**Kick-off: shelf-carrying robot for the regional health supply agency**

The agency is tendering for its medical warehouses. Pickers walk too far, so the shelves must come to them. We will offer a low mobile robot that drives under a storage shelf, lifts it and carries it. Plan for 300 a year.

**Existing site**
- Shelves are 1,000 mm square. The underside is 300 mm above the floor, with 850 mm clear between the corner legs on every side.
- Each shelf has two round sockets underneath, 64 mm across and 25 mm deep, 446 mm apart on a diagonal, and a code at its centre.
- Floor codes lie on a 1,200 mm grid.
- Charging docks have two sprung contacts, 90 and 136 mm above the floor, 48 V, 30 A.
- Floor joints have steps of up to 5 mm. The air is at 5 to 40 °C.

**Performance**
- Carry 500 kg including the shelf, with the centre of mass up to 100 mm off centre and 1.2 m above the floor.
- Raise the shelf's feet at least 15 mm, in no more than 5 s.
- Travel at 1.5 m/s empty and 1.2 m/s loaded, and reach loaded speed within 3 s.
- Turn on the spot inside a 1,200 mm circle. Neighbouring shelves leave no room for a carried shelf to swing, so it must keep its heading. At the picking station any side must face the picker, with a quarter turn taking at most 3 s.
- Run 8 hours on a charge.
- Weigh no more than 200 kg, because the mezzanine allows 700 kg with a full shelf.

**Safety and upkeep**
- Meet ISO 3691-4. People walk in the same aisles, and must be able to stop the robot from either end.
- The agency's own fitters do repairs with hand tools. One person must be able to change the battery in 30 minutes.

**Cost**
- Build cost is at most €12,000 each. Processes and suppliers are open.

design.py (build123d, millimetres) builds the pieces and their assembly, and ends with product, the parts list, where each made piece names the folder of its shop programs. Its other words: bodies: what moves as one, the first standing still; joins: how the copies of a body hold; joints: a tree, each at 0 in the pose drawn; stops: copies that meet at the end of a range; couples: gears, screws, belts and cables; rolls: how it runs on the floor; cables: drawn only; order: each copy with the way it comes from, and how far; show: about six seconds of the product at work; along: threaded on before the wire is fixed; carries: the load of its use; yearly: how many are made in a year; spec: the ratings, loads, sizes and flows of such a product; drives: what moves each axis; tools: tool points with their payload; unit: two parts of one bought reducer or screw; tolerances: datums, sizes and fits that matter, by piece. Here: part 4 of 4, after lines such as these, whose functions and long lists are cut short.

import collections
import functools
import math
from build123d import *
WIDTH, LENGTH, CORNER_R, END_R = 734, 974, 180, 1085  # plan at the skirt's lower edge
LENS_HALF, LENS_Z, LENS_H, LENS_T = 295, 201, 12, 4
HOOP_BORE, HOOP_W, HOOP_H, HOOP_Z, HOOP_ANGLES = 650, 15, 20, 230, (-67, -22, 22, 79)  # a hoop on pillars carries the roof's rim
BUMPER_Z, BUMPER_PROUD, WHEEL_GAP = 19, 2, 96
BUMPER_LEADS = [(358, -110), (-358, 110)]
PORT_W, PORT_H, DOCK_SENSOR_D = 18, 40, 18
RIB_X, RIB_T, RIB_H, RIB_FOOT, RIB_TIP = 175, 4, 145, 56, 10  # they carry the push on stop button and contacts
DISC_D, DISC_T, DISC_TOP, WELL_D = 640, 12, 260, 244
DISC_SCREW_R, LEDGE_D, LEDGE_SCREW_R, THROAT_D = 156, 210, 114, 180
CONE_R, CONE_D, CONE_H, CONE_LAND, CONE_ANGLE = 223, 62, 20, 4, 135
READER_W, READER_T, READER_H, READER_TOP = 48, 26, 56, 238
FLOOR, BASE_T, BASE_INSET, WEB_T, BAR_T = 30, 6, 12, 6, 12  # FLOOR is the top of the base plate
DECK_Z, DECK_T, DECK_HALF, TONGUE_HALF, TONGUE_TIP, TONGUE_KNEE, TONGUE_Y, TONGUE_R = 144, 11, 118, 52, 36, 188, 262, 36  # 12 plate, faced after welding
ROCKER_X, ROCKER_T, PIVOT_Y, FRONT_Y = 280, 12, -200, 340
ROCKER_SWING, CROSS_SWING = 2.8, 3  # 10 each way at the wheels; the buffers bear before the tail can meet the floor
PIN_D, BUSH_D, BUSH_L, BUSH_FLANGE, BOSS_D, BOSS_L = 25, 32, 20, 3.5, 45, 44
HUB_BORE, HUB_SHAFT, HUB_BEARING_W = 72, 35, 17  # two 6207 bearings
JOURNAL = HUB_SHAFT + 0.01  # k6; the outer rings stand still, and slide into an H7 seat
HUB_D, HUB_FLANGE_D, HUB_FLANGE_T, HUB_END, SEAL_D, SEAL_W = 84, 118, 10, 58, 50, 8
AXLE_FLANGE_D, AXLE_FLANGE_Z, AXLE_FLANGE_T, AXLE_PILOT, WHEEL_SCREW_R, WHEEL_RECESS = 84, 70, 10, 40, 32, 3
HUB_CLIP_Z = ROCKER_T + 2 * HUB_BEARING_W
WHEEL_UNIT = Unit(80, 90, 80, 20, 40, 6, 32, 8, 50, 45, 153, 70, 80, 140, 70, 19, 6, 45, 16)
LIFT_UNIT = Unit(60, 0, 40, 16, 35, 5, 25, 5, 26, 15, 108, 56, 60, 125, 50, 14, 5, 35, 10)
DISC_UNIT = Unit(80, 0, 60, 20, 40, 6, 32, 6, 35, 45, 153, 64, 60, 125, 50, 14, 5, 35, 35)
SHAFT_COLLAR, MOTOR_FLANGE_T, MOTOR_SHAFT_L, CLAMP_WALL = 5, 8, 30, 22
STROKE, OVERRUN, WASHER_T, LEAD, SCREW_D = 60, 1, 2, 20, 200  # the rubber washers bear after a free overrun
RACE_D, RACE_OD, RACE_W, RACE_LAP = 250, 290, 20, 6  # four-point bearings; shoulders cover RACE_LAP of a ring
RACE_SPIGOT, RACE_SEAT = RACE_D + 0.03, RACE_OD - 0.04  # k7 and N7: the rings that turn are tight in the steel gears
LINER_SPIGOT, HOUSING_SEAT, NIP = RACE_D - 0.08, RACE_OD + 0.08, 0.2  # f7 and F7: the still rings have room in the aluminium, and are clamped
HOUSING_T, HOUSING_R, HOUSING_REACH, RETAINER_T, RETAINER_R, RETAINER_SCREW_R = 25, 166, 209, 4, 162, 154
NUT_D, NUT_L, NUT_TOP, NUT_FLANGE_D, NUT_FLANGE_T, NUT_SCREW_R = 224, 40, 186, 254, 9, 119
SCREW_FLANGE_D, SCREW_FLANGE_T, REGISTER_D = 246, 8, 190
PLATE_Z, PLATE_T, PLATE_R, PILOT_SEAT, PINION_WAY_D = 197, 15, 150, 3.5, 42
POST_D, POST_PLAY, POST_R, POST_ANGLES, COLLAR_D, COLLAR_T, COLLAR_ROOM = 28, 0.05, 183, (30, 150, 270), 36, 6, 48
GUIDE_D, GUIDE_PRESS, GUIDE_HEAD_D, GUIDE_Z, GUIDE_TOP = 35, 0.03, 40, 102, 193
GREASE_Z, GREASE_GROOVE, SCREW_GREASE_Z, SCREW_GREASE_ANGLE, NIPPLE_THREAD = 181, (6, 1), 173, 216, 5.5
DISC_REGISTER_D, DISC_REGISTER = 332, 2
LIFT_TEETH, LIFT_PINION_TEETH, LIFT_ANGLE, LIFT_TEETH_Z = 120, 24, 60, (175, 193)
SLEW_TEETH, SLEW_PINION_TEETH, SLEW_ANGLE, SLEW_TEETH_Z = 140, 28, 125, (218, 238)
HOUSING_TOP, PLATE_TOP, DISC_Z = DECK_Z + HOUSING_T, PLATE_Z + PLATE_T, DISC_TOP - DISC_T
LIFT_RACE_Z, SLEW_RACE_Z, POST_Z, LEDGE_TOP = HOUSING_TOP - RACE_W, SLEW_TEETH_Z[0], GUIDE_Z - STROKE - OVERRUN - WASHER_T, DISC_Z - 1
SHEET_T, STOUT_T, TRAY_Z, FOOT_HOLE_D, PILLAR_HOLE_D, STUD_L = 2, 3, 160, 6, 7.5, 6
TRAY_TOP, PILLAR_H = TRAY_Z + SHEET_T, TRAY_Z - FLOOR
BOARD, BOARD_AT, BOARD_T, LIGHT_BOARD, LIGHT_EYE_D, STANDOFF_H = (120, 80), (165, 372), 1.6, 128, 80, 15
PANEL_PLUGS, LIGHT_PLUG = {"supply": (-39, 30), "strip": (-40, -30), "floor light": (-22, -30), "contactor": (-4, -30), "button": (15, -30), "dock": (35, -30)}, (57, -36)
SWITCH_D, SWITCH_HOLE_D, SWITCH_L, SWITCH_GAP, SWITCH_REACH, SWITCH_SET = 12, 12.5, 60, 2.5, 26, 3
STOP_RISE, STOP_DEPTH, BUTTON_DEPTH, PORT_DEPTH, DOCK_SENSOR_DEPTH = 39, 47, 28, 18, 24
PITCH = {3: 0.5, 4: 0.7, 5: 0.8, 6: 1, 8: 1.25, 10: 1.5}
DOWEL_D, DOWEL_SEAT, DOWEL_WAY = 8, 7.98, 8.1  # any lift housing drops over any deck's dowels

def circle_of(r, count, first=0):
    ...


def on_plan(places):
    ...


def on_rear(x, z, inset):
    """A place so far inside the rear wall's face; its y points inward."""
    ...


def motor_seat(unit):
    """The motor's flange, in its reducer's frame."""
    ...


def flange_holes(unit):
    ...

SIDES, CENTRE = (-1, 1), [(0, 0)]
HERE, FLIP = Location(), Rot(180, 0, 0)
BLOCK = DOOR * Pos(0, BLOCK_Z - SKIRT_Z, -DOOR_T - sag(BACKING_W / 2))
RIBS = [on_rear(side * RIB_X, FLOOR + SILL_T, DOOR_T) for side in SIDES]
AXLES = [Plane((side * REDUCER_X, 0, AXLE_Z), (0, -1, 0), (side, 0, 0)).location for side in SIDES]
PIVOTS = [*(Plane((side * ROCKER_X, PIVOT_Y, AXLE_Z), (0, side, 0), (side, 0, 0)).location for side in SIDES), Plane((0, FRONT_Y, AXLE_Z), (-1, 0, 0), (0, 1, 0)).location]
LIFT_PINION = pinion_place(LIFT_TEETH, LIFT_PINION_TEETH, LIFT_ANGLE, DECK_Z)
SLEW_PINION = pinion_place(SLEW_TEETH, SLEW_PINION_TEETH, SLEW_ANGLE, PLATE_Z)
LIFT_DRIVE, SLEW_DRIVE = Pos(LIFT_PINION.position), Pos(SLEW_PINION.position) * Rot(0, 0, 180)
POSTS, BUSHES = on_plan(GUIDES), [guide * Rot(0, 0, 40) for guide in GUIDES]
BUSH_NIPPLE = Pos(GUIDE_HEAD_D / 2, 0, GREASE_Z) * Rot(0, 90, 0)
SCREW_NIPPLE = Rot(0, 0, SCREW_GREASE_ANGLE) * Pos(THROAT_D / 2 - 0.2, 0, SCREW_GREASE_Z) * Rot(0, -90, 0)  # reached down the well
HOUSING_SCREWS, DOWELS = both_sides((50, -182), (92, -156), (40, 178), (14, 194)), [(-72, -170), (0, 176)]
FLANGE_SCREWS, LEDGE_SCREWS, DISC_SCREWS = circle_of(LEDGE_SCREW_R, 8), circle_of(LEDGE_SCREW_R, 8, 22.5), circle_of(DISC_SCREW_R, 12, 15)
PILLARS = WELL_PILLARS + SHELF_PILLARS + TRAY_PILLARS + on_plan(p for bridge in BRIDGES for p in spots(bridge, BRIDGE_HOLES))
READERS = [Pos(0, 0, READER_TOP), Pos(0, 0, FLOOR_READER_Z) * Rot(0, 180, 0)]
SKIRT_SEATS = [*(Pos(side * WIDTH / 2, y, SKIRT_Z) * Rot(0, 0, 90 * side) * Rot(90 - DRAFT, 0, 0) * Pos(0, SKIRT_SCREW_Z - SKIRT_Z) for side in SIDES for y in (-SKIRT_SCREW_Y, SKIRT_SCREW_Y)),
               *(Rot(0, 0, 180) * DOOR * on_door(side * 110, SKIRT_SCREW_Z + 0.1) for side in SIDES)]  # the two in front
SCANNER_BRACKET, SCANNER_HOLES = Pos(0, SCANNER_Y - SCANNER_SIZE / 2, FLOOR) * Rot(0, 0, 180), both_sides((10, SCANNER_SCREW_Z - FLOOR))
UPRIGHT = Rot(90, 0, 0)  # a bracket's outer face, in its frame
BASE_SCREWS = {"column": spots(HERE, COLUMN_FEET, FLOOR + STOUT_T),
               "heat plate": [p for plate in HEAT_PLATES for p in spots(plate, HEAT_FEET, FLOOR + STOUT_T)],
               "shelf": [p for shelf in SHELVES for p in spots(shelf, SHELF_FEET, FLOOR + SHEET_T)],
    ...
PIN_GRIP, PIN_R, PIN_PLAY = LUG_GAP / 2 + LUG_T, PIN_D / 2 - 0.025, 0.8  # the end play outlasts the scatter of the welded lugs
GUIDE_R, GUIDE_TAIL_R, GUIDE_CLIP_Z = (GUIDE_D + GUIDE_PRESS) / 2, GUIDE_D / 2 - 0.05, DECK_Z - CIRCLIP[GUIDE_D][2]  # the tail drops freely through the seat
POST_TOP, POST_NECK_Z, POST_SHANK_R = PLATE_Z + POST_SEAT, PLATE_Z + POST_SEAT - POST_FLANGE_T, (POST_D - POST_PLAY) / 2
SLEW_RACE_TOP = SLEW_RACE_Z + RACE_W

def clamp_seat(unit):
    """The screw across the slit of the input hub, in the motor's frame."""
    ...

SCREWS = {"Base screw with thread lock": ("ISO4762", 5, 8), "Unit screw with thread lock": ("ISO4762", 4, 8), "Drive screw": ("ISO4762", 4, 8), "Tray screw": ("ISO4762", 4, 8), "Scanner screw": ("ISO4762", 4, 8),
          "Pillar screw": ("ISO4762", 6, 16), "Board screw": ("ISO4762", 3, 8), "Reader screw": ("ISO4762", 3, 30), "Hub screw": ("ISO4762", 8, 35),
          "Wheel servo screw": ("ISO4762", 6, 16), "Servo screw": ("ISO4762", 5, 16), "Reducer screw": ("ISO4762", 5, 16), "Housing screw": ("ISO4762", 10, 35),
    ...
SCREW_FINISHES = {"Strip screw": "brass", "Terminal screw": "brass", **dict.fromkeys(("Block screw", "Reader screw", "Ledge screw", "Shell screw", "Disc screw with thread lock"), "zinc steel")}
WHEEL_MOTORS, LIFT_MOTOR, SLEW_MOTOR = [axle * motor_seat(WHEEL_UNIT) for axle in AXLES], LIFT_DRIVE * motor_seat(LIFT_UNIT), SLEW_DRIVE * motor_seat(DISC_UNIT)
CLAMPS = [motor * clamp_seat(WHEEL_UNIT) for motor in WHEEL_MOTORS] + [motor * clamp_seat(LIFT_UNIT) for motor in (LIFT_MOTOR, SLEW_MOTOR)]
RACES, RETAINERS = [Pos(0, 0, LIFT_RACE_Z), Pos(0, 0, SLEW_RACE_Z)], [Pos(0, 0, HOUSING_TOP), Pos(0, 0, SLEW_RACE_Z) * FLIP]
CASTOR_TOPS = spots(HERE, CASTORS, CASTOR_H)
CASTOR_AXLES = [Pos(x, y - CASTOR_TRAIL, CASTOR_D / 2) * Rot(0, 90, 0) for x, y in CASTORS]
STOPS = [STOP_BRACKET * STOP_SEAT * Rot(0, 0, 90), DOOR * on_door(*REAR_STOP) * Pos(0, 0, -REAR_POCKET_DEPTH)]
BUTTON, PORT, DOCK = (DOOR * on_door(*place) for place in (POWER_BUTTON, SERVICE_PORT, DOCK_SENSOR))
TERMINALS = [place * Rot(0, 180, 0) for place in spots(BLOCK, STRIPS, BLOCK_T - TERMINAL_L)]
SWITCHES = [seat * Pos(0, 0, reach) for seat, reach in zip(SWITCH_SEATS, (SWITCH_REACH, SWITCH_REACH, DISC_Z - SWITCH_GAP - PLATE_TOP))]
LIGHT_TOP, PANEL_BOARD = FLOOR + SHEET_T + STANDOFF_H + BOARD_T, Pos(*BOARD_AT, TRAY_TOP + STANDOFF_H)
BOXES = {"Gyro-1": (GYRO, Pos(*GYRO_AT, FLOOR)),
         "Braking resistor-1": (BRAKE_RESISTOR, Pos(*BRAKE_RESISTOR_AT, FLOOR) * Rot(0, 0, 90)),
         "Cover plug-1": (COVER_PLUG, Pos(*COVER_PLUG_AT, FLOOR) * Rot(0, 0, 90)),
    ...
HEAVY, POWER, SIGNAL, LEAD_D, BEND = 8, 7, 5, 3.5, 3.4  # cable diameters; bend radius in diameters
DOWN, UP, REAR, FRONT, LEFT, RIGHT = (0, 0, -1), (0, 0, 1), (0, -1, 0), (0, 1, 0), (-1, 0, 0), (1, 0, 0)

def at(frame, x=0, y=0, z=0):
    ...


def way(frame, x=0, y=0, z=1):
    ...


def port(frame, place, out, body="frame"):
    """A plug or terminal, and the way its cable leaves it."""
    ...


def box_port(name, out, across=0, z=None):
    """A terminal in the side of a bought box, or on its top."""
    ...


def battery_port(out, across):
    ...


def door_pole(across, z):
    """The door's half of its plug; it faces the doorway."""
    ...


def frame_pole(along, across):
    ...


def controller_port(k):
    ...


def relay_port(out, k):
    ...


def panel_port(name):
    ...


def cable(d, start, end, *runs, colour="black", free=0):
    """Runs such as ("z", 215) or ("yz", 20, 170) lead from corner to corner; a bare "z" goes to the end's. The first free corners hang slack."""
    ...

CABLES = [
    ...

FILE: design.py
    cable(LEAD_D, port(Pos(*BUMPER_LEADS[0]), (0, 0, FLOOR), UP), relay_port(REAR, 7),
          ("z", 45), ("x", 305), "z", ("y", -45), ("x", 245), ("y", 250), "x", colour="yellow"),  # contact edges
    cable(LEAD_D, port(Pos(*BUMPER_LEADS[1]), (0, 0, FLOOR), UP), relay_port(FRONT, 1),
          ("z", 45), ("x", -325), ("y", 380), ("x", -285), "z", ("x", -245), ("y", 450), "x", colour="yellow"),
    cable(LEAD_D, box_port("Contactor-1", LEFT), relay_port(REAR, 3), ("x", 155), ("z", 145), ("x", 275), "z", ("y", 125), ("x", 300), ("y", 280), "x", colour="yellow"),  # coils and mirror contacts
    cable(LEAD_D, box_port("Contactor-2", LEFT), relay_port(REAR, 2),
          ("x", 155), ("z", 150), ("x", 255), ("y", -55), ("z", 175), ("y", 275), ("x", 35), ("z", 200), "x", "z", colour="yellow"),
    cable(LEAD_D, box_port("Contactor-3", RIGHT), relay_port(REAR, 6),
          ("x", -170), ("y", -80), ("x", -240), ("y", 130), ("z", 45), ("x", -180), ("y", 250), "z", ("y", 280), "x", colour="yellow"),
    cable(LEAD_D, panel_port("contactor"), relay_port(FRONT, 7), ("z", 210), "x", ("y", 440), "z", colour="grey"),
    # controller
    cable(SIGNAL, port(READERS[0], (0, -6, -READER_H - 4), REAR), controller_port(4),
          ("y", -45), ("z", 60), ("x", -45), ("y", 80), ("x", -10), ("y", 235), ("x", -50), ("z", 220), ("y", 290), "z", "x", colour="grey"),  # rack camera
    cable(SIGNAL, port(READERS[1], (6, 0, -READER_H - 4), RIGHT), controller_port(3),
          ("x", -40), ("z", 70), ("y", 80), ("x", -6), ("y", 225), ("x", -55), ("z", 160), ("x", -200), ("y", 265), ("z", 220), ("y", 305), "z", "x", colour="grey"),  # floor camera
    cable(LEAD_D, box_port("Gyro-1", UP, (0, 0)), controller_port(2),
          ("z", 65), ("x", -40), ("y", 85), ("x", -10), ("y", 220), ("x", -115), ("z", 145), ("y", 250), ("z", 175), ("y", 320), ("z", 210), "x", "z", colour="grey"),
    cable(LEAD_D, battery_port(FRONT, -10), controller_port(1),
          ("y", -235), ("x", -125), ("z", 150), ("y", -205), ("x", -275), ("z", 175), ("y", 110), ("x", -325), ("y", 295), "x", ("z", 210), ("y", 320), "z", colour="grey"),  # BMS
    cable(SIGNAL, port(PORT, (0, PORT_H / 2, 2 - PORT_DEPTH), FRONT), door_pole(-5, 36), ("z", 120), ("x", 125), ("y", -415), "z", ("y", -450), "x", colour="grey"),  # service socket
    cable(SIGNAL, frame_pole(10, -5), controller_port(5), ("z", 180), ("x", -285), ("y", 105), ("x", -325), ("y", 310), ("x", -270), ("z", 220), "x", "z", colour="grey"),
    # panel board
    cable(LEAD_D, port(BUTTON, (-11, 0, 4 - BUTTON_DEPTH), LEFT), door_pole(5, 24), ("x", -45), ("z", 155), ("x", -165), "z", "x", colour="grey"),  # power button
    cable(LEAD_D, frame_pole(0, 5), panel_port("button"),
          ("z", 125), ("x", -170), ("z", 155), ("x", -145), ("y", -215), ("x", 260), ("y", -50), "z", "y", ("z", 205), "x", colour="grey"),
    cable(LEAD_D, frame_pole(-10, -5), battery_port(LEFT, 28), "z", colour="grey"),  # wakes the BMS
    cable(LEAD_D, port(DOCK, (-DOCK_SENSOR_D / 2, 0, 4 - DOCK_SENSOR_DEPTH), LEFT), door_pole(-5, 24),
          ("x", -25), ("z", 80), ("xy", -50, -445), ("z", 120), ("x", -100), "z", "x", colour="grey"),  # dock sensor
    cable(LEAD_D, frame_pole(0, -5), panel_port("dock"),
          ("z", 130), ("x", -155), ("y", -220), ("x", -130), ("z", 170), ("x", 270), ("y", 270), ("x", 225), ("z", 195), "y", "x", colour="grey"),
    cable(LEAD_D, port(Pos(0, 0, LIGHT_TOP) * FLIP, (*LIGHT_PLUG, BOARD_T + 2), RIGHT), panel_port("floor light"),
          ("x", 100), ("y", 85), ("z", 95), ("x", 125), ("y", 220), ("z", 155), ("y", 255), ("z", 180), ("x", 100), "y", ("z", 205), "x", colour="grey"),
    cable(LEAD_D, port(on_rear(-RIB_X, LENS_Z, LENS_T + 4), (0, 0, 0), FRONT), box_port("Cover plug-1", UP, (0, 0)),
          ("y", -390), ("x", -310), ("y", -360), ("z", 50), ("xy", -330, -340), ("z", 140), "y", colour="grey"),  # rear light; the loop lets the shell rise until its plug is reached
    cable(LEAD_D, box_port("Cover plug-1", RIGHT, 0, 14), panel_port("strip"),
          ("y", -190), ("z", 150), ("x", -120), ("y", -215), ("x", 265), ("y", -45), ("z", 175), ("y", 315), ("z", 200), "x", "y", colour="grey"),
]


# ---------------------------------------------------------------- parts list, joints and order of assembly
def made(name, material, finish):
    return {name: {"folder": name.lower().replace(" ", "_"), "material": material, "finish": finish}}


def bought(what, finish, grams, material="steel", **more):
    return {"bought": what, "material": material, "finish": finish, "grams": grams, **more}


def thread(d, z0, z1, points=CENTRE, frame=HERE, male=False, pitch=None):
    return [{"male": male, "d": d, "pitch": pitch or PITCH[d], "from": at(frame, x, y, z0), "to": at(frame, x, y, z1)} for x, y in points]


def reducer_pieces(name, unit, newton_metres, radial, grams):
    what = f"right-angle planetary reducer, size {unit.frame}, {unit.ratio}:1, {newton_metres} N m, {radial} N radial"
    # The wheel reducer is ordered with its flange holes tapped
    taps = thread(unit.bolt, 0, -12, flange_holes(unit)) + thread(unit.motor_bolt, 0, 12, circle_of(unit.motor_bolt_r, 4, 45), motor_seat(unit))
    return {f"{name} reducer case": bought(what, "black paint", grams[0], threads=taps),
            f"{name} reducer output": bought(what, "ground steel", grams[1], threads=thread(5, unit.shaft_l, unit.shaft_l - 13)),
            f"{name} reducer input": bought(what, "ground steel", grams[2], threads=thread(4, -5.3, -15, frame=clamp_seat(unit)))}


def run(name, count, batch=0, after=0):
    """The names of count copies in a row."""
    return [f"{name}-{after + batch * count + k + 1}" for k in range(count)]


def nth(k, *names):
    return [f"{name}-{k + 1}" for name in names]


def base_screws(*groups):
    owners = [group for group, places in BASE_SCREWS.items() for _ in places]
    return [f"Base screw with thread lock-{k + 1}" for k, group in enumerate(owners) if group in groups]


def put(copies, way=(0, 0, 1), travel=260, **more):
    return {"put": [copies] if isinstance(copies, str) else copies, "from": list(way), "travel": travel, **more}


def steer(copy, *path):
    return {"put": [copy], "path": [list(move) for move in path]}


def aside(name, steps, way=(0, 0, 1), travel=260, path=()):
    return [{"group": name, "steps": steps}, steer("@" + name, *path) if path else put("@" + name, way, travel)]


def fit_boxes(*names, travel=260):
    out = way(BOXES[names[0]][1])
    return [put(list(names), out, travel), put([screw for name in names for screw in run("Unit screw with thread lock", 2, list(BOXES).index(name))], out, 20)]


def hinge(name, on, frame, axis=None, **more):
    return {"name": name, "type": "hinge", "on": on, "moves": name, "at": at(frame), "axis": list(axis or way(frame)), **more}


def fit(d, z, band, centre=(0, 0), **more):
    """A band on a diameter as drawn."""
    return {"at": [round(centre[0] - d / 2, 3), round(centre[1], 3), z], "size": band, **more}


def fitted(shoulder, seat, *fits):
    """Tolerances of a piece whose datums are a shoulder, at (radius, z), and a seat."""
    return {"general": "ISO 2768-mK", "datums": [[-shoulder[0], 0, shoulder[1]], seat["at"]], "features": [{"ra": 1.6, **seat}, *fits]}


def castor_steps(k):
    return [put(nth(k, "Castor plate", "Castor fork", "Castor wheel"), DOWN, 120), put(run("Castor screw with thread lock", 4, k), DOWN, 17)]


def bush_steps(k):
    return [put(bush, way(PIVOTS[k], z=side), 40) for bush, side in zip(run("Pivot bush", 2, k), (1, -1))]


def pin_steps(k):
    return [put(nth(k, "Pivot pin"), way(PIVOTS[k]), 90), put(nth(k, "Pin circlip"), way(PIVOTS[k], z=-1), 10)]


def drive_unit_steps(k):
    side, out, back = SIDE_NAMES[k], way(AXLES[k]), way(AXLES[k], z=-1)
    hub = [put(nth(k, "Hub housing")), *(put(nth(2 * k + j, "Hub bearing outer ring", "Hub bearing inner ring"), out, 60) for j in (0, 1)),
           *(put(nth(k, name), out, 80) for name in ("Hub circlip", "Shaft seal", "Axle")), put(nth(k, "Axle circlip"), back, 15)]
    reducer = [put(nth(k, "Wheel reducer case", "Wheel reducer output", "Wheel reducer input")), put(nth(k, "Axle key"), REAR, 20),
               put(nth(k, "Wheel motor stator", "Wheel motor rotor"), REAR, 40), put(run("Wheel servo screw", 4, k), REAR, 160), put(nth(k, "Clamp screw"), way(CLAMPS[k]), 70)]
    rocker = [put(nth(k, "Side rocker")), put(nth(k, "Pivot boss"), out, 50), put(nth(k, "Castor seat"), back, 30), put(nth(k, "Gusset")), *bush_steps(k), *castor_steps(k),
              *aside(side + " hub", hub, out, 40), *aside(side + " reducer", reducer, back, 60), put(run("Hub screw", 4, k), out, 60)]
    wheel = [put(nth(k, "Wheel centre")), {"put": nth(k, "Tread"), "in_place": "poured"}]
    return [*aside(side + " drive unit", rocker), *pin_steps(k), *aside(side + " tyred wheel", wheel, out, 70), put(run("Wheel screw with thread lock", 6, k), out, 30)]

def geared_servo_steps(k, name, key, screw):
    back = way((LIFT_MOTOR, SLEW_MOTOR)[k], z=-1)
    steps = [put(nth(0, f"{name} reducer case", f"{name} reducer output", f"{name} reducer input")), put(key, way((LIFT_PINION, SLEW_PINION)[k], 1, 0, 0), 20),
             put(nth(k, "Servo motor stator", "Servo motor rotor"), back, 40), put(run("Servo screw", 4, k), back, 30), put(nth(2 + k, "Clamp screw"), way(CLAMPS[2 + k]), 60)]
    return [*aside(name.lower() + " drive", steps, DOWN, 120), put(run(screw, 4), travel=40)]


def pinion_steps(k, name):
    return [put(name), put(nth(k, "Pinion washer")), put(nth(k, "Pinion screw with thread lock"))]


def switch_steps(k):
    front, back = run("Switch nut", 2, k)
    return [put(nth(k, "Proximity switch"), way(SWITCHES[k]), 45), put(front, way(SWITCHES[k]), 40), put(back, way(SWITCHES[k], z=-1), 35)]


def stop_steps(k):
    return [put(nth(k, "Emergency stop body", "Emergency stop head"), way(STOPS[k]), 60), *(put(nth(k, name), way(STOPS[k], z=-1), 30) for name in ("Emergency stop nut", "Emergency stop contacts"))]


def shelf_steps(k, fuse):
    shelf = f"Power shelf-{k + 1}"
    return aside(SIDE_NAMES[k] + " shelf", [put(shelf), put(CLINCHED[shelf][:-2], DOWN, 10), put(CLINCHED[shelf][-2:], FRONT, 10), *fit_boxes(fuse)])


def terminal_steps(k):
    return [put(copy, way(TERMINALS[k]), 30) for copy in nth(k, "Terminal sleeve", "Cable lug", "Terminal spring washer", "Terminal nut")]


def panel_steps(copies, nut, frame):
    return [put(copies, way(frame), 40), put(nut, way(frame, z=-1), 30)]


SIDE_NAMES, CASTOR_NAMES = ("left", "right"), ("rear left", "rear right", "front left", "front right")
ROCKERS = ("left rocker", "right rocker", "cross rocker")
DOG_PILLAR = nth(len(PILLARS), "Pillar")
S235, DC01, ALLOY, SHEET_ALLOY = "mild steel S235", "steel DC01", "aluminium 6061-T6", "aluminium 5052-H32"
WHEEL_SERVO = "servo motor 80 mm, 48 V 750 W, 2.4 N m, 3000 rpm, 2500-line encoder, 24 V holding brake 3.2 N m"
SMALL_SERVO = "servo motor 60 mm, 48 V 400 W, 1.27 N m, 3000 rpm, multi-turn absolute encoder, 24 V holding brake 1.5 N m"
BALL_SCREW = "hollow ball screw and nut 200 x 20, two starts, four-point contact, bore 180, with wipers, 60 kN"  # made to order; balls, returns and wipers are left out
FOUR_POINT, HUB_BEARING = "thin section bearing 250 x 290 x 20, four-point, sealed, 60 kN", "deep groove ball bearing 6207-2RS C3, 35 x 72 x 17, static 15.3 kN"
CASTOR = "twin-wheel swivel castor for guided vehicles, plate 92 x 76, 75 x 22 polyurethane, 250 kg"
STOP_BUTTON = "emergency stop button, flat drum head 40 mm, 22 mm barrel, two NC contacts 3 A"
LIT_BUTTON, DOCK_EYE, PROXIMITY = "latching power push button 22 mm, blue ring light 24 V, 3 A", "infrared docking sensor M18, 24 V", "inductive proximity switch M12, 24 V PNP, 4 mm range"

PIECES = {
    **{k: v for name in ("Base plate", "Cross member", "Pivot foot", "Door anchor", "Side web", "End web", "Spine", "Deck", "Pivot lug") for k, v in made(name, S235, "#26272a paint").items()},
    **{k: v for name in ("Side rocker", "Cross rocker", "Pivot boss", "Castor seat", "Gusset") for k, v in made(name, S235, "#55585e paint").items()},
    **{k: v for name in ("Power shelf", "Harness bridge", "Control tray", "Battery strap", "Scanner bracket", "Switch bracket", "Shell bracket") for k, v in made(name, DC01, "zinc steel").items()},
    **{k: v for name in ("Bearing retainer", "Bearing keeper", "Stop collar", "Switch dog", "Stop bracket") for k, v in made(name, S235, "zinc steel").items()},
    **made("Pivot pin", "steel C45", "ground steel"),
    **made("Hub housing", "steel C45", "blackened steel"),
    **made("Axle", "alloy steel 42CrMo4", "blackened steel"),
    **made("Wheel centre", ALLOY, "#d9d7cf paint"),
    **made("Tread", "TPU", "#8f2a25 plastic"),
    **made("Lift housing", ALLOY, "aluminium"),
    **made("Lift gear", "alloy steel 42CrMo4", "steel"),
    **made("Lift pinion", "case-hardening steel 16MnCr5", "steel"),
    **made("Guide bush", "phosphor bronze", "bronze"),
    **made("Guide post", "steel C45", "ground steel"),
    **made("Buffer washer", "rubber NBR", "black rubber"),
    **made("Lift plate", ALLOY, "aluminium"),
    **made("Slew gear", "alloy steel 42CrMo4", "steel"),
    **made("Slew pinion", "case-hardening steel 16MnCr5", "steel"),
    **made("Well liner", ALLOY, "#1c1c1d anodised aluminium"),
    **made("Ledge ring", ALLOY, "#3c3b3b anodised aluminium"),
    **made("Disc", ALLOY, "#6e6a66 anodised aluminium"),
    **made("Finger guard", SHEET_ALLOY, "#1c1c1d anodised aluminium"),
    **made("Pad", "rubber NBR", "#75716c rubber"),
    **made("Locating cone", "steel C45", "steel"),
    **made("Disc plug", "acetal (POM)", "white plastic"),
    **made("Camera column", DC01, "black paint"),
    **made("Well floor", SHEET_ALLOY, "#1c1c1d anodised aluminium"),
    **made("Well seal", "rubber NBR", "black rubber"),
    **made("Camera hood", "ABS", "black plastic"),
    **made("Floor window", "acrylic", "white plastic"),
    **made("Light board", "FR4", "green"),
    **made("Panel board", "FR4", "green"),
    **made("Drive plate", SHEET_ALLOY, "aluminium"),
    **made("Shell", "ABS", "#d0d0d1 paint"),
    **made("Shell sleeve", "stainless steel 303", "stainless steel"),
    **made("Roof hoop", "aluminium 6063-T6", "aluminium"),
    **made("Light lens", "acrylic", "#c0141c plastic"),
    **made("Front pocket", ALLOY, "#d0d0d1 paint"),
    **made("Rear pocket", S235, "black paint"),
    **made("Door", DC01, "#d0d0d1 paint"),
    **made("Door sill", S235, "#d0d0d1 paint"),
    **made("Door rib", S235, "#d0d0d1 paint"),
    **made("Door lug", S235, "#d0d0d1 paint"),
    **made("Block backing", S235, "#d0d0d1 paint"),
    **made("Contact block", "phenolic laminate", "#e06a14 plastic"),
    **made("Charging strip", "brass C360", "brass"),
    **made("Terminal sleeve", "brass C360", "brass"),

    **reducer_pieces("Wheel", WHEEL_UNIT, 120, 3000, (3400, 1300, 250)),
    **reducer_pieces("Lift", LIFT_UNIT, 40, 1500, (1300, 550, 110)),
    **reducer_pieces("Slew", DISC_UNIT, 110, 3000, (3100, 1300, 150)),
    "Wheel motor stator": bought(WHEEL_SERVO, "black paint", 2400, "aluminium"),
    "Wheel motor rotor": bought(WHEEL_SERVO, "ground steel", 800),
    "Servo motor stator": bought(SMALL_SERVO, "black paint", 1250, "aluminium"),
    "Servo motor rotor": bought(SMALL_SERVO, "ground steel", 420),
    "Hollow ball screw": bought(BALL_SCREW, "blackened steel", 6100, "bearing steel", threads=thread(8, PLATE_Z, PLATE_Z - SCREW_FLANGE_T, FLANGE_SCREWS) + thread(6, 0, -NIPPLE_THREAD - 1, frame=SCREW_NIPPLE)),
    "Ball nut": bought(BALL_SCREW, "ground steel", 3200, "bearing steel"),
    "Four-point bearing outer ring": bought(FOUR_POINT, "ground steel", 900, "bearing steel"),
    "Four-point bearing inner ring": bought(FOUR_POINT, "ground steel", 1200, "bearing steel"),
    "Hub bearing outer ring": bought(HUB_BEARING, "ground steel", 150, "bearing steel"),
    "Hub bearing inner ring": bought(HUB_BEARING, "ground steel", 140, "bearing steel"),
    "Shaft seal": bought("lip seal DIN 3760 50 x 72 x 8, NBR", "black rubber", 22, "rubber NBR"),
    "Pivot bush": bought("flanged sintered bush 25 x 32 x 20, flange 39 x 3.5", "bronze", 52, "sintered bronze"),
    "Rubber buffer": bought("rubber stop buffer 20 x 15, one stud M6", "black rubber", 12, "rubber NR", threads=thread(6, 0, -BASE_T, male=True)),
    "Grommet": bought("cable grommet 14 x 10 for 2 mm sheet", "black rubber", 1, "rubber EPDM"),
    "Edge guard": bought("grommet strip, U-profile for 6 mm plate", "black rubber", 6, "rubber EPDM"),  # cut to length, drawn as a closed ring
    "Castor plate": bought(CASTOR, "zinc steel", 430),
    "Castor fork": bought(CASTOR, "zinc steel", 350),
    "Castor wheel": bought(CASTOR, "#8f2a25 plastic", 380, "polyurethane"),
    **dict.fromkeys(("Axle key", "Slew pinion key"), bought("parallel key DIN 6885 A 6 x 6 x 32", "steel", 9)),
    "Pinion key": bought("parallel key DIN 6885 A 5 x 5 x 25", "steel", 5),
    "Pinion washer": bought("large or penny washer M5, 25 x 1.5, zinc steel", "zinc steel", 5.5),
    "Pin circlip": bought("shaft circlip DIN 471 25 x 1.2, groove 23.9 x 1.3", "blackened steel", 2, "spring steel", flexible=True),
    **dict.fromkeys(("Axle circlip", "Guide circlip"), bought("shaft circlip DIN 471 35 x 1.5, groove 33 x 1.6", "blackened steel", 4, "spring steel", flexible=True)),
    "Hub circlip": bought("bore circlip DIN 472 72 x 2.5, groove 75 x 2.65", "blackened steel", 18, "spring steel", flexible=True),
    "Dowel": {"bought": f"ISO2338 {DOWEL_D}x{2 * DECK_T}"},
    "Strip nut": {"bought": "ISO10511 M4"},
    "Terminal nut": {"bought": "ISO4032 M4"},
    "Terminal spring washer": bought("spring lock washer M4, DIN 127 B, 4.1 x 7.6 x 0.9", "zinc steel", 0.2, "spring steel"),
    "Grease nipple": bought("grease nipple M6, DIN 71412 A, straight", "zinc steel", 3, threads=thread(6, 0, -NIPPLE_THREAD, male=True)),
    "Angled grease nipple": bought("grease nipple M6, DIN 71412 C, 90 degrees", "zinc steel", 8, threads=thread(6, 0, -NIPPLE_THREAD, male=True)),
    "Rim strip": bought("self-adhesive solid EPDM strip 15 x 4, 70 Shore", "black rubber", 150, "rubber EPDM"),  # cut to length, drawn as a closed ring
    "Cable lug": bought("tinned crimp lug M4, 10 mm2", "nickel", 3, "copper"),
    "Plate clinch nut": {"bought": "CLINCH M4"},
    "Tray clinch nut": {"bought": "CLINCH M4"},
    "Board clinch nut": {"bought": "CLINCH M3"},
    "Bracket clinch nut": {"bought": "CLINCH M4"},
    "Standoff": bought("hexagon standoff M3 x 15, male and female", "brass", 3, "brass", threads=thread(3, 0, -STUD_L, male=True) + thread(3, STANDOFF_H, STANDOFF_H - 9)),
    **{name: bought(f"hexagon standoff M6 x {height}, male and female", "zinc steel", grams, threads=thread(6, 0, -STUD_L, male=True) + thread(6, height, height - 18))
       for name, height, grams in (("Pillar", PILLAR_H, 85), ("Hoop pillar", HOOP_Z - FLOOR, 133))},
    **{name: {"bought": f"{standard} M{d}x{length}", **({"finish": SCREW_FINISHES[name]} if name in SCREW_FINISHES else {})} for name, (standard, d, length) in SCREWS.items()},

    "Battery": bought("LiFePO4 battery pack 48 V 24 Ah, 120 A peak, steel case, with BMS protection, thermistors and CAN", "#2b4a7a paint", 13000),
    "Servo drive": bought("servo driver 48 V, 20 A rated, 60 A peak, CANopen, STO, brake output and chopper", "#33363b paint", 400, "aluminium"),
    "Controller": bought("vehicle controller 24 V 15 W, fanless, with CAN, Ethernet and Wi-Fi radio with two antennas", "aluminium", 850, "aluminium"),
    "Safety relay": bought("safety controller 24 V 3 W, two channels, for stop buttons, contact edges and scanner", "yellow plastic", 260, "PA6"),
    "Converter": bought("DC-DC converter 48 V to 24 V 10 A, two inputs parted by diodes", "aluminium", 300, "aluminium"),
    "Contactor": bought("DC contactor 100 A, 24 V coil with suppressor, mirror contact", "black plastic", 190, "PA6"),
    "Main fuse": bought("bolt-down fuse 100 A 58 V in holder with cover", "black plastic", 80, "PA6"),
    "Fuse block": bought("blade fuse block 58 V with cover, four separate ways: 7.5 A, 7.5 A, 3 A, 5 A", "black plastic", 70, "PA6"),
    "Precharge fuse": bought("blade fuse 2 A 58 V in screw-down holder", "black plastic", 15, "PA6"),
    "Blocking diode": bought("ideal diode module 80 V 50 A, insulated base", "black plastic", 45, "aluminium"),
    "Distribution block": bought("two-pole distribution terminal block 125 A, with fuses 58 V: two of 50 A, two of 25 A", "grey plastic", 140, "PA6"),
    "Cover plug": bought("latching connector, four poles, plug and screw-down socket", "black plastic", 20, "PA6"),
    "Door plug": bought("latching connector, two poles of 40 A and 24 signal poles, plug and screw-down socket", "grey plastic", 110, "PA6"),
    "Braking resistor": bought("aluminium-clad braking resistor 5 ohm 100 W", "aluminium", 130, "aluminium"),
    "Precharge resistor": bought("aluminium-clad precharge resistor 47 ohm 25 W", "aluminium", 15, "aluminium"),
    "Gyro": bought("gyro and inertial sensor 24 V, CAN", "#b5481d paint", 30, "aluminium"),
    "Code camera": bought("code reading camera 24 V 3 W, with lamps and window", "#2c2d30 paint", 140, "aluminium"),
    "Laser scanner": bought("obstacle laser scanner 24 V 4 W, slowing and stopping zones", "black plastic", 250, "PC", threads=thread(4, 0, 8, SCANNER_HOLES, UPRIGHT)),
    "Proximity switch": bought(PROXIMITY, "nickel", 30, "brass", threads=thread(SWITCH_D, 0, -SWITCH_L, male=True, pitch=1)),
    "Switch nut": bought("panel nut M12 x 1", "nickel", 4, "brass", threads=thread(SWITCH_D, 0, 4, pitch=1)),
    "Bumper": bought("safety contact edge, self-adhesive EPDM profile, 8k2 end resistor", "black rubber", 290, "rubber EPDM"),
    "LED strip": bought("flexible red LED strip 24 V 3 W in a self-adhesive sleeve", "white plastic", 30, "PVC"),
    "Emergency stop body": bought(STOP_BUTTON, "black plastic", 14, "PA6", threads=thread(22, -13, -0.5, male=True, pitch=1.5)),
    "Emergency stop head": bought(STOP_BUTTON, "#e2352f plastic", 14, "PA6"),
    "Emergency stop nut": bought(STOP_BUTTON, "grey plastic", 4, "PA6", threads=thread(22, 0, 6, pitch=1.5)),
    "Emergency stop contacts": bought(STOP_BUTTON, "grey plastic", 28, "PA6"),
    "Power button": bought(LIT_BUTTON, "stainless steel", 30, "stainless steel", threads=thread(22, 0, -BUTTON_DEPTH, male=True, pitch=1)),
    "Power button cap": bought(LIT_BUTTON, "#3aa8f0 plastic", 1, "PC"),
    "Power button nut": bought("panel nut M22 x 1", "nickel", 6, "brass", threads=thread(22, 0, 4, pitch=1)),
    "Dock sensor": bought(DOCK_EYE, "#4a0d12 plastic", 15, "PC", threads=thread(DOCK_SENSOR_D, 0, -DOCK_SENSOR_DEPTH, male=True, pitch=1)),
    "Dock sensor nut": bought("panel nut M18 x 1", "nickel", 5, "brass", threads=thread(DOCK_SENSOR_D, 0, 4, pitch=1)),
    "Service socket": bought("snap-in service socket, two ports", "white plastic", 12, "PA6"),
}

BODIES = {
    "frame": ["Base plate-1"],
    **{f"{side} rocker": nth(k, "Side rocker", "Pivot boss", "Castor seat", "Gusset", "Castor plate", "Hub housing", "Hub circlip", "Shaft seal", "Wheel reducer case", "Wheel motor stator")
       + run("Pivot bush", 2, k) + run("Castor screw with thread lock", 4, k) + run("Hub bearing outer ring", 2, k) + run("Hub screw", 4, k) + run("Wheel servo screw", 4, k) for k, side in enumerate(SIDE_NAMES)},
    **{f"{side} wheel": nth(k, "Axle", "Axle circlip", "Wheel centre", "Tread", "Wheel reducer output", "Axle key") + run("Hub bearing inner ring", 2, k) + run("Wheel screw with thread lock", 6, k) for k, side in enumerate(SIDE_NAMES)},
    **{f"{side} rotor": nth(k, "Wheel motor rotor", "Wheel reducer input", "Clamp screw") for k, side in enumerate(SIDE_NAMES)},
    "cross rocker": ["Cross rocker-1", "Pivot boss-3"] + run("Pivot bush", 2, 2) + run("Castor seat", 2, 1) + run("Castor plate", 2, 1) + run("Castor screw with thread lock", 8, 1),
    **{f"{name} swivel": nth(k, "Castor fork") for k, name in enumerate(CASTOR_NAMES)},
    **{f"{name} castor": nth(k, "Castor wheel") for k, name in enumerate(CASTOR_NAMES)},
    "lift nut": nth(0, "Lift gear", "Ball nut", "Bearing keeper", "Four-point bearing inner ring") + run("Keeper screw with thread lock", 16) + run("Nut screw with thread lock", 8),
    "lift pinion": nth(0, "Lift pinion", "Lift reducer output", "Pinion key", "Pinion washer", "Pinion screw with thread lock"),
    "lift rotor": ["Servo motor rotor-1", "Lift reducer input-1", "Clamp screw-3"],
    "lift": nth(0, "Lift plate", "Hollow ball screw", "Well liner", "Ledge ring", "Slew reducer case", "Angled grease nipple", "Switch dog", "Dog screw with thread lock") + DOG_PILLAR
    + nth(1, "Four-point bearing inner ring", "Servo motor stator") + ["Proximity switch-3"] + run("Switch nut", 2, 2)
    + run("Guide post", 3) + run("Stop collar", 3) + run("Buffer washer", 3, 1) + run("Collar screw with thread lock", 3) + run("Post screw", 12) + run("Flange screw with thread lock", 8) + run("Ledge screw", 8) + run("Servo screw", 4, 1) + run("Slew reducer screw", 4),
    "disc": ["Disc-1", "Finger guard-1", "Slew gear-1"] + nth(1, "Four-point bearing outer ring", "Bearing retainer") + run("Retainer screw with thread lock", 12, 1) + run("Disc screw with thread lock", 12) + run("Pad", 4) + run("Locating cone", 2) + run("Cone screw", 2) + run("Disc plug", 4),
    "slew pinion": ["Slew pinion-1", "Slew reducer output-1", "Slew pinion key-1"] + nth(1, "Pinion washer", "Pinion screw with thread lock"),
    "slew rotor": ["Servo motor rotor-2", "Slew reducer input-1", "Clamp screw-4"],
    "front stop": ["Emergency stop head-1"],
    "rear stop": ["Emergency stop head-2"],
}

CLINCHED = {"Power shelf-2": run("Tray clinch nut", 8) + run("Tray clinch nut", 2, 9), "Power shelf-1": run("Tray clinch nut", 4, 2) + run("Tray clinch nut", 2, 8),
            "Control tray-1": run("Tray clinch nut", 4, 3) + run("Board clinch nut", 4)}
JOINS = [
    # MIG fillet welds; the door's are TIG stitches
    *([copy, "Base plate-1", "weld"] for copy in ["Cross member-1", "Pivot foot-1", *run("Door anchor", 2)]),
    *([web, plate, "weld"] for web in run("Side web", 2) + run("End web", 2) + run("Spine", 2) for plate in ("Base plate-1", "Deck-1")),
    *([end, side, "weld"] for end in run("End web", 2) for side in run("Side web", 2)),
    *([side, "Cross member-1", "weld"] for side in run("Side web", 2)),
    *([spine, other, "weld"] for spine in run("Spine", 2) for other in ("End web-2", "Pivot foot-1")),
    *([lug, "Cross member-1" if k < 4 else "Pivot foot-1", "weld"] for k, lug in enumerate(run("Pivot lug", 6))),
    *([*nth(k, name, "Side rocker"), "weld"] for k in (0, 1) for name in ("Pivot boss", "Castor seat", "Gusset")),
    *([*nth(k, "Gusset", "Castor seat"), "weld"] for k in (0, 1)),
    *([copy, "Cross rocker-1", "weld"] for copy in ["Pivot boss-3", *run("Castor seat", 2, 1)]),  # all round each seat's step; a leg of 5 stays clear of the castor's plate
    *([copy, "Door-1", "weld"] for copy in nth(0, "Door sill", "Block backing", "Rear pocket")), *([rib, other, "weld"] for rib in run("Door rib", 2) for other in ("Door-1", "Door sill-1")),
    *([lug, "Door sill-1", "weld"] for lug in run("Door lug", 2)),
    *([bush, f"Pivot boss-{k + 1}", "press"] for k in range(3) for bush in run("Pivot bush", 2, k)),
    *([*nth(k, "Shaft seal", "Hub housing"), "press"] for k in (0, 1)),
    *([ring, f"Axle-{k + 1}", "press"] for k in (0, 1) for ring in run("Hub bearing inner ring", 2, k)),
    *([*nth(k, a, b), how] for k in (0, 1) for a, b, how in [("Tread", "Wheel centre", "overmould"), ("Axle key", "Wheel reducer output", "press"), ("Wheel reducer input", "Wheel motor rotor", "clamp"),
                                                             ("Hub circlip", "Hub housing", "snap"), ("Axle circlip", "Axle", "snap")]),
    *([*nth(k, *pair), "snap"] for k in range(3) for pair in (("Pin circlip", "Pivot pin"), ("Guide circlip", "Guide bush"))),
    ["Pinion key-1", "Lift reducer output-1", "press"], ["Slew pinion key-1", "Slew reducer output-1", "press"],
    *([f"{name} reducer input-1", f"Servo motor rotor-{k + 1}", "clamp"] for k, name in enumerate(("Lift", "Slew"))),
    ["Four-point bearing inner ring-1", "Lift gear-1", "press"], ["Four-point bearing outer ring-2", "Slew gear-1", "press"],
    *([bush, "Lift housing-1", "press"] for bush in run("Guide bush", 3)),
    *([washer, seat, "glue"] for washer, seat in zip(run("Buffer washer", 6), run("Guide bush", 3) + run("Stop collar", 3))),
    *([dowel, "Deck-1", "press"] for dowel in run("Dowel", 2)),
    *([copy, "Disc-1", "glue"] for copy in [*run("Pad", 4), "Finger guard-1"]),
    *([nut, f"Drive plate-{k + 1}", "press"] for k in (0, 1) for nut in run("Plate clinch nut", 6, k)),
    *([nut, sheet, "press"] for sheet, nuts in CLINCHED.items() for nut in nuts),
    *([*nth(k, "Bracket clinch nut", "Shell bracket"), "press"] for k in range(6)),
    *([bumper, "Base plate-1", "glue"] for bumper in run("Bumper", 2)),
    ["Light lens-1", "Shell-1", "glue"], ["LED strip-1", "Light lens-1", "glue"], ["Rim strip-1", "Shell-1", "glue"],
    ["Camera hood-1", "Floor window-1", "glue"], ["Well seal-1", "Well floor-1", "glue"],
    ["Service socket-1", "Door-1", "snap"], ["Grommet-1", "Well floor-1", "snap"],
    *([guard, web, "snap"] for k in (0, 1) for guard, web in zip(run("Edge guard", 3, k), nth(k, "Side web", "Side web", "Spine"))),  # their lips grip the plate without a barb
]

LIFT_STEPS = [
    put("Lift housing-1"), put(run("Guide bush", 3)), put(run("Guide circlip", 3), DOWN, 50), put(run("Buffer washer", 3)),
    *(put(nth(k, "Grease nipple"), way(bush * BUSH_NIPPLE), 15) for k, bush in enumerate(BUSHES)), *geared_servo_steps(0, "Lift", "Pinion key-1", "Reducer screw"),
    put(nth(0, "Four-point bearing outer ring", "Four-point bearing inner ring")), put("Bearing retainer-1"), put(run("Retainer screw with thread lock", 12)),
    put("Lift gear-1"), put("Bearing keeper-1", DOWN, 140), put(run("Keeper screw with thread lock", 16), DOWN, 30), *pinion_steps(0, "Lift pinion-1"),
    put(["Ball nut-1", "Hollow ball screw-1"]), put(run("Nut screw with thread lock", 8)), put("Angled grease nipple-1", way(SCREW_NIPPLE), 15),
    *aside("lift table", [put("Lift plate-1"), *geared_servo_steps(1, "Slew", "Slew pinion key-1", "Slew reducer screw"), *switch_steps(2), put(run("Guide post", 3), DOWN, 30), put(run("Post screw", 12)), put(DOG_PILLAR, DOWN, 30)]),
    put("Switch dog-1", DOWN, 30), put("Dog screw with thread lock-1", DOWN, 30),
    put(run("Flange screw with thread lock", 8)), put(run("Buffer washer", 3, 1), DOWN, 30), put(run("Stop collar", 3), DOWN, 30), put(run("Collar screw with thread lock", 3), DOWN, 30),
]
DOOR_STEPS = [
    put("Door-1"), put(["Door sill-1", "Block backing-1"], FRONT, 40), put("Rear pocket-1", way(STOPS[1], z=-1), 40), *(put(nth(k, "Door rib"), way(rib, 0, 1, 0), 70) for k, rib in enumerate(RIBS)),
    put(run("Door lug", 2), FRONT, 40),
    *fit_boxes("Blocking diode-1"),
    *aside("charging contacts", [put("Contact block-1"), put(run("Charging strip", 2), way(BLOCK), 30), put(run("Strip screw", 4) + run("Terminal screw", 2), way(BLOCK), 30),
                                 put(run("Strip nut", 4), way(BLOCK, z=-1), 20), *terminal_steps(0), *terminal_steps(1)], way(BLOCK), 40),
    put(run("Block screw", 2), way(BLOCK), 30), *panel_steps(["Power button-1", "Power button cap-1"], "Power button nut-1", BUTTON),
    *panel_steps(["Dock sensor-1"], "Dock sensor nut-1", DOCK), *stop_steps(1), put("Service socket-1", way(PORT), 30),
]
ORDER = [
    # the welded frame
    put("Base plate-1"), put(["Cross member-1", "Pivot foot-1", *run("Door anchor", 2)]), put(run("Pivot lug", 6)), put(run("Side web", 2)), put(run("End web", 2)), put(run("Spine", 2)), put("Deck-1"),
    put(run("Rubber buffer", 6) + run("Dowel", 2)), put(run("Edge guard", 3), LEFT, 20), put(run("Edge guard", 3, 1), RIGHT, 20),
    # running gear
    *drive_unit_steps(0), *drive_unit_steps(1),
    *aside("front axle", [put("Cross rocker-1"), put("Pivot boss-3", FRONT, 50), put(run("Castor seat", 2, 1), DOWN, 30), *bush_steps(2), *castor_steps(2), *castor_steps(3)]), *pin_steps(2),
    # what stands on the base plate, and the cameras on the spin axis
    put("Floor window-1"), put("Camera hood-1"), put(run("Standoff", 4)), put("Light board-1"), put(run("Board screw", 4)), *fit_boxes("Gyro-1", "Braking resistor-1"),
    put("Switch bracket-1"), put(base_screws("switch")), *switch_steps(0), *switch_steps(1), put(run("Pillar", len(PILLARS))),
    *aside("floor camera", [put("Camera column-1"), put("Code camera-2", REAR, 30), put(run("Reader screw", 2, 1), REAR, 35)], path=[(0, 0, 70), (0, -10, 0), (0, 0, 190)]), put(base_screws("column")),
    put("Well floor-1"), put("Grommet-1"), put(run("Pillar screw", 2)), put("Well seal-1"), put("Code camera-1"), put(run("Reader screw", 2), REAR, 35),
    # shelves and servo drives
    *shelf_steps(0, "Fuse block-1"), *shelf_steps(1, "Main fuse-1"), put(base_screws("shelf") + run("Pillar screw", 2, 1)),
    *(step for k in (0, 1) for step in aside(SIDE_NAMES[k] + " drives", [put(nth(k, "Drive plate")), put(run("Plate clinch nut", 4, after=6 * k), FRONT, 10), put(run("Plate clinch nut", 2, after=6 * k + 4), DOWN, 10)])),
    put(base_screws("heat plate")), put(run("Servo drive", 4)), put(run("Drive screw", 8), REAR, 20),
    # lift and slewing ring
    *aside("lift unit", LIFT_STEPS), put(run("Housing screw", 8)), put("Well liner-1"),
    *aside("slewing ring", [put("Slew gear-1"), put(nth(1, "Four-point bearing outer ring", "Four-point bearing inner ring"), DOWN, 40), put("Bearing retainer-2", DOWN, 20), put(run("Retainer screw with thread lock", 12, 1), DOWN, 30)]),
    put("Ledge ring-1"), put(run("Ledge screw", 8)), *pinion_steps(1, "Slew pinion-1"),
    # brackets and electrics
    *aside("scanner", [put("Scanner bracket-1"), put("Laser scanner-1", FRONT, 30), put(run("Scanner screw", 2), REAR, 20)]),
    *(step for k in range(6) for step in aside(f"shell bracket {k + 1}", [put(nth(k, "Shell bracket")), put(nth(k, "Bracket clinch nut"), way(SKIRT_SEATS[k], z=-1), 10)])),
    put(base_screws("bracket")), put("Battery strap-1"), put(base_screws("strap")),
    *aside("tray", [put("Control tray-1"), put(CLINCHED["Control tray-1"], DOWN, 10)]), *(steer(bridge, (10 * side, 0, 0), (0, 0, 260)) for side, bridge in zip(SIDES, run("Harness bridge", 2))),
    put(run("Tray screw", 4) + run("Pillar screw", 6, after=4)),
    *fit_boxes(*list(BOXES)[2:-3]), put(run("Standoff", 4, 1)), put("Panel board-1"), put(run("Board screw", 4, 1)),
    put("Battery-1", REAR, 300), put(base_screws("battery")),
    *aside("front stop button", [put("Stop bracket-1"), put("Front pocket-1", way(STOPS[0]), 40), *stop_steps(0)]), put(run("Stop bracket screw with thread lock", 2)),
    put(run("Hoop pillar", 8)), put("Roof hoop-1"), put(run("Hoop screw", 8)),
    # covers and disc; the shell lifts off over the disc; the door is unscrewed from behind and comes off alone, and the battery slides out after it
    put("Bumper-1", REAR, 420), put("Bumper-2", FRONT, 420),
    *aside("cover", [put("Shell-1"), put("Light lens-1", REAR, 80), put("LED strip-1", FRONT, 80), put("Rim strip-1", DOWN)]),
    *(put(copy, way(seat), 20) for k, seat in enumerate(SKIRT_SEATS) for copy in nth(k, "Shell sleeve", "Shell screw")),
    *aside("rear door", DOOR_STEPS, REAR, 120), put(run("Door screw with thread lock", 2), REAR, 90),
    *aside("load disc", [put("Disc-1"), put(run("Pad", 4) + run("Locating cone", 2) + run("Disc plug", 4)), put(run("Cone screw", 2), DOWN, 30), put("Finger guard-1", DOWN, 30)]), put(run("Disc screw with thread lock", 12)),
]

product = {
    "name": "Warehouse lifting mobile robot",
    "yearly": 300,
    "pieces": PIECES,
    "bodies": BODIES,
    "joins": JOINS,
    "joints": [
        *(hinge(ROCKERS[k], "frame", PIVOTS[k], RIGHT, range=[-ROCKER_SWING, ROCKER_SWING], holds_by="load") for k in (0, 1)),
        hinge(ROCKERS[2], "frame", PIVOTS[2], range=[-CROSS_SWING, CROSS_SWING], holds_by="load"),
        *(hinge(f"{side} wheel", ROCKERS[k], AXLES[k], RIGHT) for k, side in enumerate(SIDE_NAMES)),
        *(hinge(f"{side} rotor", ROCKERS[k], WHEEL_MOTORS[k]) for k, side in enumerate(SIDE_NAMES)),
        *(hinge(f"{name} swivel", ROCKERS[min(k, 2)], CASTOR_TOPS[k]) for k, name in enumerate(CASTOR_NAMES)),
        *(hinge(f"{name} castor", f"{name} swivel", CASTOR_AXLES[k]) for k, name in enumerate(CASTOR_NAMES)),
        {"name": "lift", "type": "slide", "on": "frame", "moves": "lift", "at": [0, 0, PLATE_Z], "axis": [0, 0, 1], "range": [-OVERRUN, STROKE + OVERRUN]},
        hinge("lift nut", "frame", RACES[0]), hinge("lift pinion", "frame", LIFT_PINION), hinge("lift rotor", "frame", LIFT_MOTOR),
        hinge("disc", "lift", RACES[1]), hinge("slew pinion", "lift", SLEW_PINION), hinge("slew rotor", "lift", SLEW_MOTOR),
        *({"name": name, "type": "slide", "on": "frame", "moves": name, "at": at(stop, z=STOP_RISE), "axis": way(stop, z=-1), "range": [0, 5]} for name, stop in zip(("front stop", "rear stop"), STOPS)),
    ],
    "stops": [
        *({"joint": ROCKERS[k], "at": turn * ROCKER_SWING, "between": [f"Side rocker-{k + 1}", buffer]} for k in (0, 1) for turn, buffer in zip((1, -1), run("Rubber buffer", 2, k))),
        *({"joint": ROCKERS[2], "at": turn * CROSS_SWING, "between": ["Cross rocker-1", buffer]} for turn, buffer in zip((-1, 1), run("Rubber buffer", 2, 2))),
        {"joint": "lift", "at": -OVERRUN, "between": ["Guide post-1", "Buffer washer-1"]}, {"joint": "lift", "at": STROKE + OVERRUN, "between": ["Buffer washer-4", "Guide bush-1"]},
    ],
    "couples": [
        *({"follows": f"{side} rotor", "drive": f"{side} wheel", "ratio": SIDES[k] * WHEEL_UNIT.ratio, "between": nth(k, "Wheel reducer input", "Wheel reducer output"), "unit": True} for k, side in enumerate(SIDE_NAMES)),
        {"follows": "lift nut", "drive": "lift", "ratio": -360 / LEAD, "between": ["Ball nut-1", "Hollow ball screw-1"], "unit": True},
        {"follows": "lift pinion", "drive": "lift nut", "ratio": -LIFT_TEETH / LIFT_PINION_TEETH, "between": ["Lift pinion-1", "Lift gear-1"]},
        {"follows": "lift rotor", "drive": "lift pinion", "ratio": LIFT_UNIT.ratio, "between": ["Lift reducer input-1", "Lift reducer output-1"], "unit": True},
        {"follows": "slew pinion", "drive": "disc", "ratio": -SLEW_TEETH / SLEW_PINION_TEETH, "between": ["Slew pinion-1", "Slew gear-1"]},
        {"follows": "slew rotor", "drive": "slew pinion", "ratio": DISC_UNIT.ratio, "between": ["Slew reducer input-1", "Slew reducer output-1"], "unit": True},
    ],
    "drives": [
        *({"joint": f"{side} wheel", "by": nth(k, "Wheel motor stator", "Wheel motor rotor"), "rated": 35, "peak": 105, "speed": 955, "brake": True} for k, side in enumerate(SIDE_NAMES)),  # 1.5 m/s
        {"joint": "lift", "by": nth(0, "Servo motor stator", "Servo motor rotor"), "rated": 15000, "peak": 25000, "speed": 20, "brake": True},
        {"joint": "disc", "by": nth(1, "Servo motor stator", "Servo motor rotor"), "rated": 190, "peak": 400, "speed": 90, "brake": True},
    ],
    "rolls": {"along": list(FRONT), "wheels": [*([f"{side} wheel", f"Tread-{k + 1}"] for k, side in enumerate(SIDE_NAMES)), *([f"{name} castor", f"Castor wheel-{k + 1}"] for k, name in enumerate(CASTOR_NAMES))]},
    "tools": [{"on": "Disc-1", "at": [0, 0, DISC_TOP], "payload_kg": 500}],
    "carries": [{"on": run("Pad", 4), "newtons": 4900}],  # all six wheels bear while the load's line lies within 245 behind the axis; past that, the rockers' front buffers catch the frame
    "tolerances": {
        "Hub housing": fitted((HUB_BORE / 2 - 2, ROCKER_T), fit(HUB_BORE, ROCKER_T + HUB_BEARING_W, "H7"), fit(WHEEL_UNIT.pilot - 0.04, ROCKER_T - 3, "js7", position=0.04)),
        "Axle": fitted((HUB_SHAFT / 2 + 2, HUB_CLIP_Z), fit(JOURNAL, ROCKER_T + HUB_BEARING_W, "js6"), fit(WHEEL_UNIT.shaft, ROCKER_T + HUB_BEARING_W, "H7", position=0.03), fit(AXLE_PILOT - 0.04, AXLE_FLANGE_Z + 3, "js8")),
        "Wheel centre": fitted((WHEEL_SCREW_R, AXLE_FLANGE_Z), fit(AXLE_PILOT, AXLE_FLANGE_Z + 4, "H8")),
        "Side rocker": fitted((HUB_FLANGE_D / 2, ROCKER_T / 2), fit(WHEEL_UNIT.pilot, 0, "H8")),
        "Pivot boss": fitted((BOSS_D / 2 - 3, BOSS_L / 2), fit(BUSH_D, 0, "H7")),
        "Pivot pin": fitted((PIN_R + 2, PIN_GRIP), fit(2 * PIN_R, 0, "js7", ra=0.8)),
        "Lift housing": fitted((RACE_OD / 2 - 2, LIFT_RACE_Z), fit(HOUSING_SEAT, LIFT_RACE_Z + RACE_W / 2, "JS7"), *(fit(GUIDE_D, DECK_Z + 10, "H7", post, position=0.2) for post in POSTS),
                               fit(LIFT_UNIT.pilot, DECK_Z + 2, "H7", on_plan([LIFT_DRIVE])[0], position=0.1), *(fit(DOWEL_WAY, DECK_Z + 5, "H8", dowel, position=0.05) for dowel in DOWELS),
                               {"at": [-RETAINER_R, 0, DECK_Z], "place": 0.03}),
        "Deck": {"general": "ISO 2768-mK", "datums": [[0, TONGUE_Y - 40, 0], fit(DOWEL_SEAT, -DECK_T / 2, "H7", DOWELS[0])["at"]],  # faced and reamed in one set-up, after welding
                 "features": [{"at": [0, -RACE_D / 2, 0], "place": 0.03, "ra": 3.2}, fit(DOWEL_SEAT, -DECK_T / 2, "H7", DOWELS[0]), fit(DOWEL_SEAT, -DECK_T / 2, "H7", DOWELS[1], position=0.05)]},
        "Lift gear": fitted((RACE_D / 2 + 2, HOUSING_TOP), fit(RACE_SPIGOT, LIFT_RACE_Z + RACE_W / 2, "js7"), fit(NUT_D, HOUSING_TOP, "H7", position=0.04)),
        "Guide bush": fitted((GUIDE_HEAD_D / 2 - 1, HOUSING_TOP), fit(2 * GUIDE_R, DECK_Z + 10, "js6"), fit(POST_D, DECK_Z + 10, "H7", position=0.03)),
        "Guide post": fitted((POST_D / 2, POST_TOP), fit(2 * POST_SHANK_R, DECK_Z, "js6", ra=0.4)),
        "Lift plate": fitted((PLATE_R - 10, PLATE_Z), fit(REGISTER_D, PLATE_Z + 7, "H8"), fit(DISC_UNIT.pilot, PLATE_Z + 2, "H7", on_plan([SLEW_DRIVE])[0], position=0.1)),
        **{f"{name} pinion": fitted((unit.shaft / 2 + 3, SHAFT_COLLAR), fit(unit.shaft, unit.shaft_l / 2, "H7")) for name, unit in (("Lift", LIFT_UNIT), ("Slew", DISC_UNIT))},
        "Slew gear": fitted((RACE_OD / 2 - 2, SLEW_RACE_TOP), fit(RACE_SEAT, SLEW_RACE_Z + RACE_W / 2, "JS7"), fit(DISC_REGISTER_D - 0.16, DISC_Z, "js8")),
        "Well liner": fitted((RACE_D / 2 + 2, SLEW_RACE_Z), fit(LINER_SPIGOT, SLEW_RACE_Z + RACE_W / 2, "js7"), fit(REGISTER_D - 0.08, PLATE_TOP - 3, "js7", position=0.04)),
        "Disc": fitted((DISC_SCREW_R, DISC_Z + DISC_REGISTER), fit(DISC_REGISTER_D, DISC_Z + 1, "H9")),
    },
    # Rails: 48 V 100 A from the battery, through main fuse and contactors 1 and 2 (2 bridged by the precharge resistor and its 2 A fuse) to the distribution block, on 16 mm2;
    #   from there 50 A to each wheel drive on 6 mm2 (46 A at peak torque and full speed), and 25 A to the drives of lift and disc on 2.5 mm2;
    #   48 V 30 A from the charging strips through blocking diode, door plug, contactor 3 and main fuse to the battery, on 10 mm2; the diode keeps the bare strips dead;
    #   48 V 7.5 A from either side of contactor 3 through the fuse block to the converter, on 1.5 mm2, so the dock wakes a robot whose battery is flat;
    #   24 V from the converter through the fuse block, 3 A to the controller and 5 A to the safety relay,
    #   and on in the bus cables (24 V, CAN, STO) to the drives' logic and brakes and to the panel board; 3.3 V 0.5 A on the panel board.
    # Each motor has its own drive (20 A, 60 A peak, held to the peaks under "drives"): windings and brake by its orange cable, encoder by its green one.
    #   The lift's drive reads both limit switches, the disc's reads the home switch, and the right wheel's switches the braking resistor for the common rail.
    # A 24 V hand pack on the service socket opens both wheel brakes by the thin blue leads, so that a dead robot can be pushed.
    # The safety relay reads both stop buttons, both contact edges, the scanner and the three mirror contacts by the yellow cables, holds the contactors' coils, and cuts STO.
    #   The scanner guards forward travel. The robot turns on the spot and backs only onto its dock, at 0.05 m/s, from which it stops within 1 mm of braking.
    # The controller feeds and reads both cameras and the gyro, and talks to the battery's BMS and the service socket.
    # The panel board switches rear light, floor light, buzzer, button lamp and, through the safety relay, the coil of contactor 3; it reads dock sensor and power button, whose other contact wakes the BMS.
    # Each lead ends in a keyed plug or a lug, and is tied to the bridges, trays, pillars or base plate; the ties and most of these ends are left out
    "cables": CABLES,
    "order": ORDER,
    "show": [{"move": {"roll": 400}, "seconds": 1.2}, {"move": {"lift": STROKE}, "seconds": 3}, {"move": {"disc": 90}, "seconds": 1.2}, {"move": {"roll": 800}, "seconds": 1.2}, {"move": {"lift": 0}, "seconds": 3}],
    "spec": {"size": [WIDTH + 2 * BUMPER_PROUD, LENGTH + 2 * BUMPER_PROUD, DISC_TOP + CONE_H], "volts": 48, "watts": 140, "run_hours": 8,  # the mean over a shift
             "grams": 160000},
}
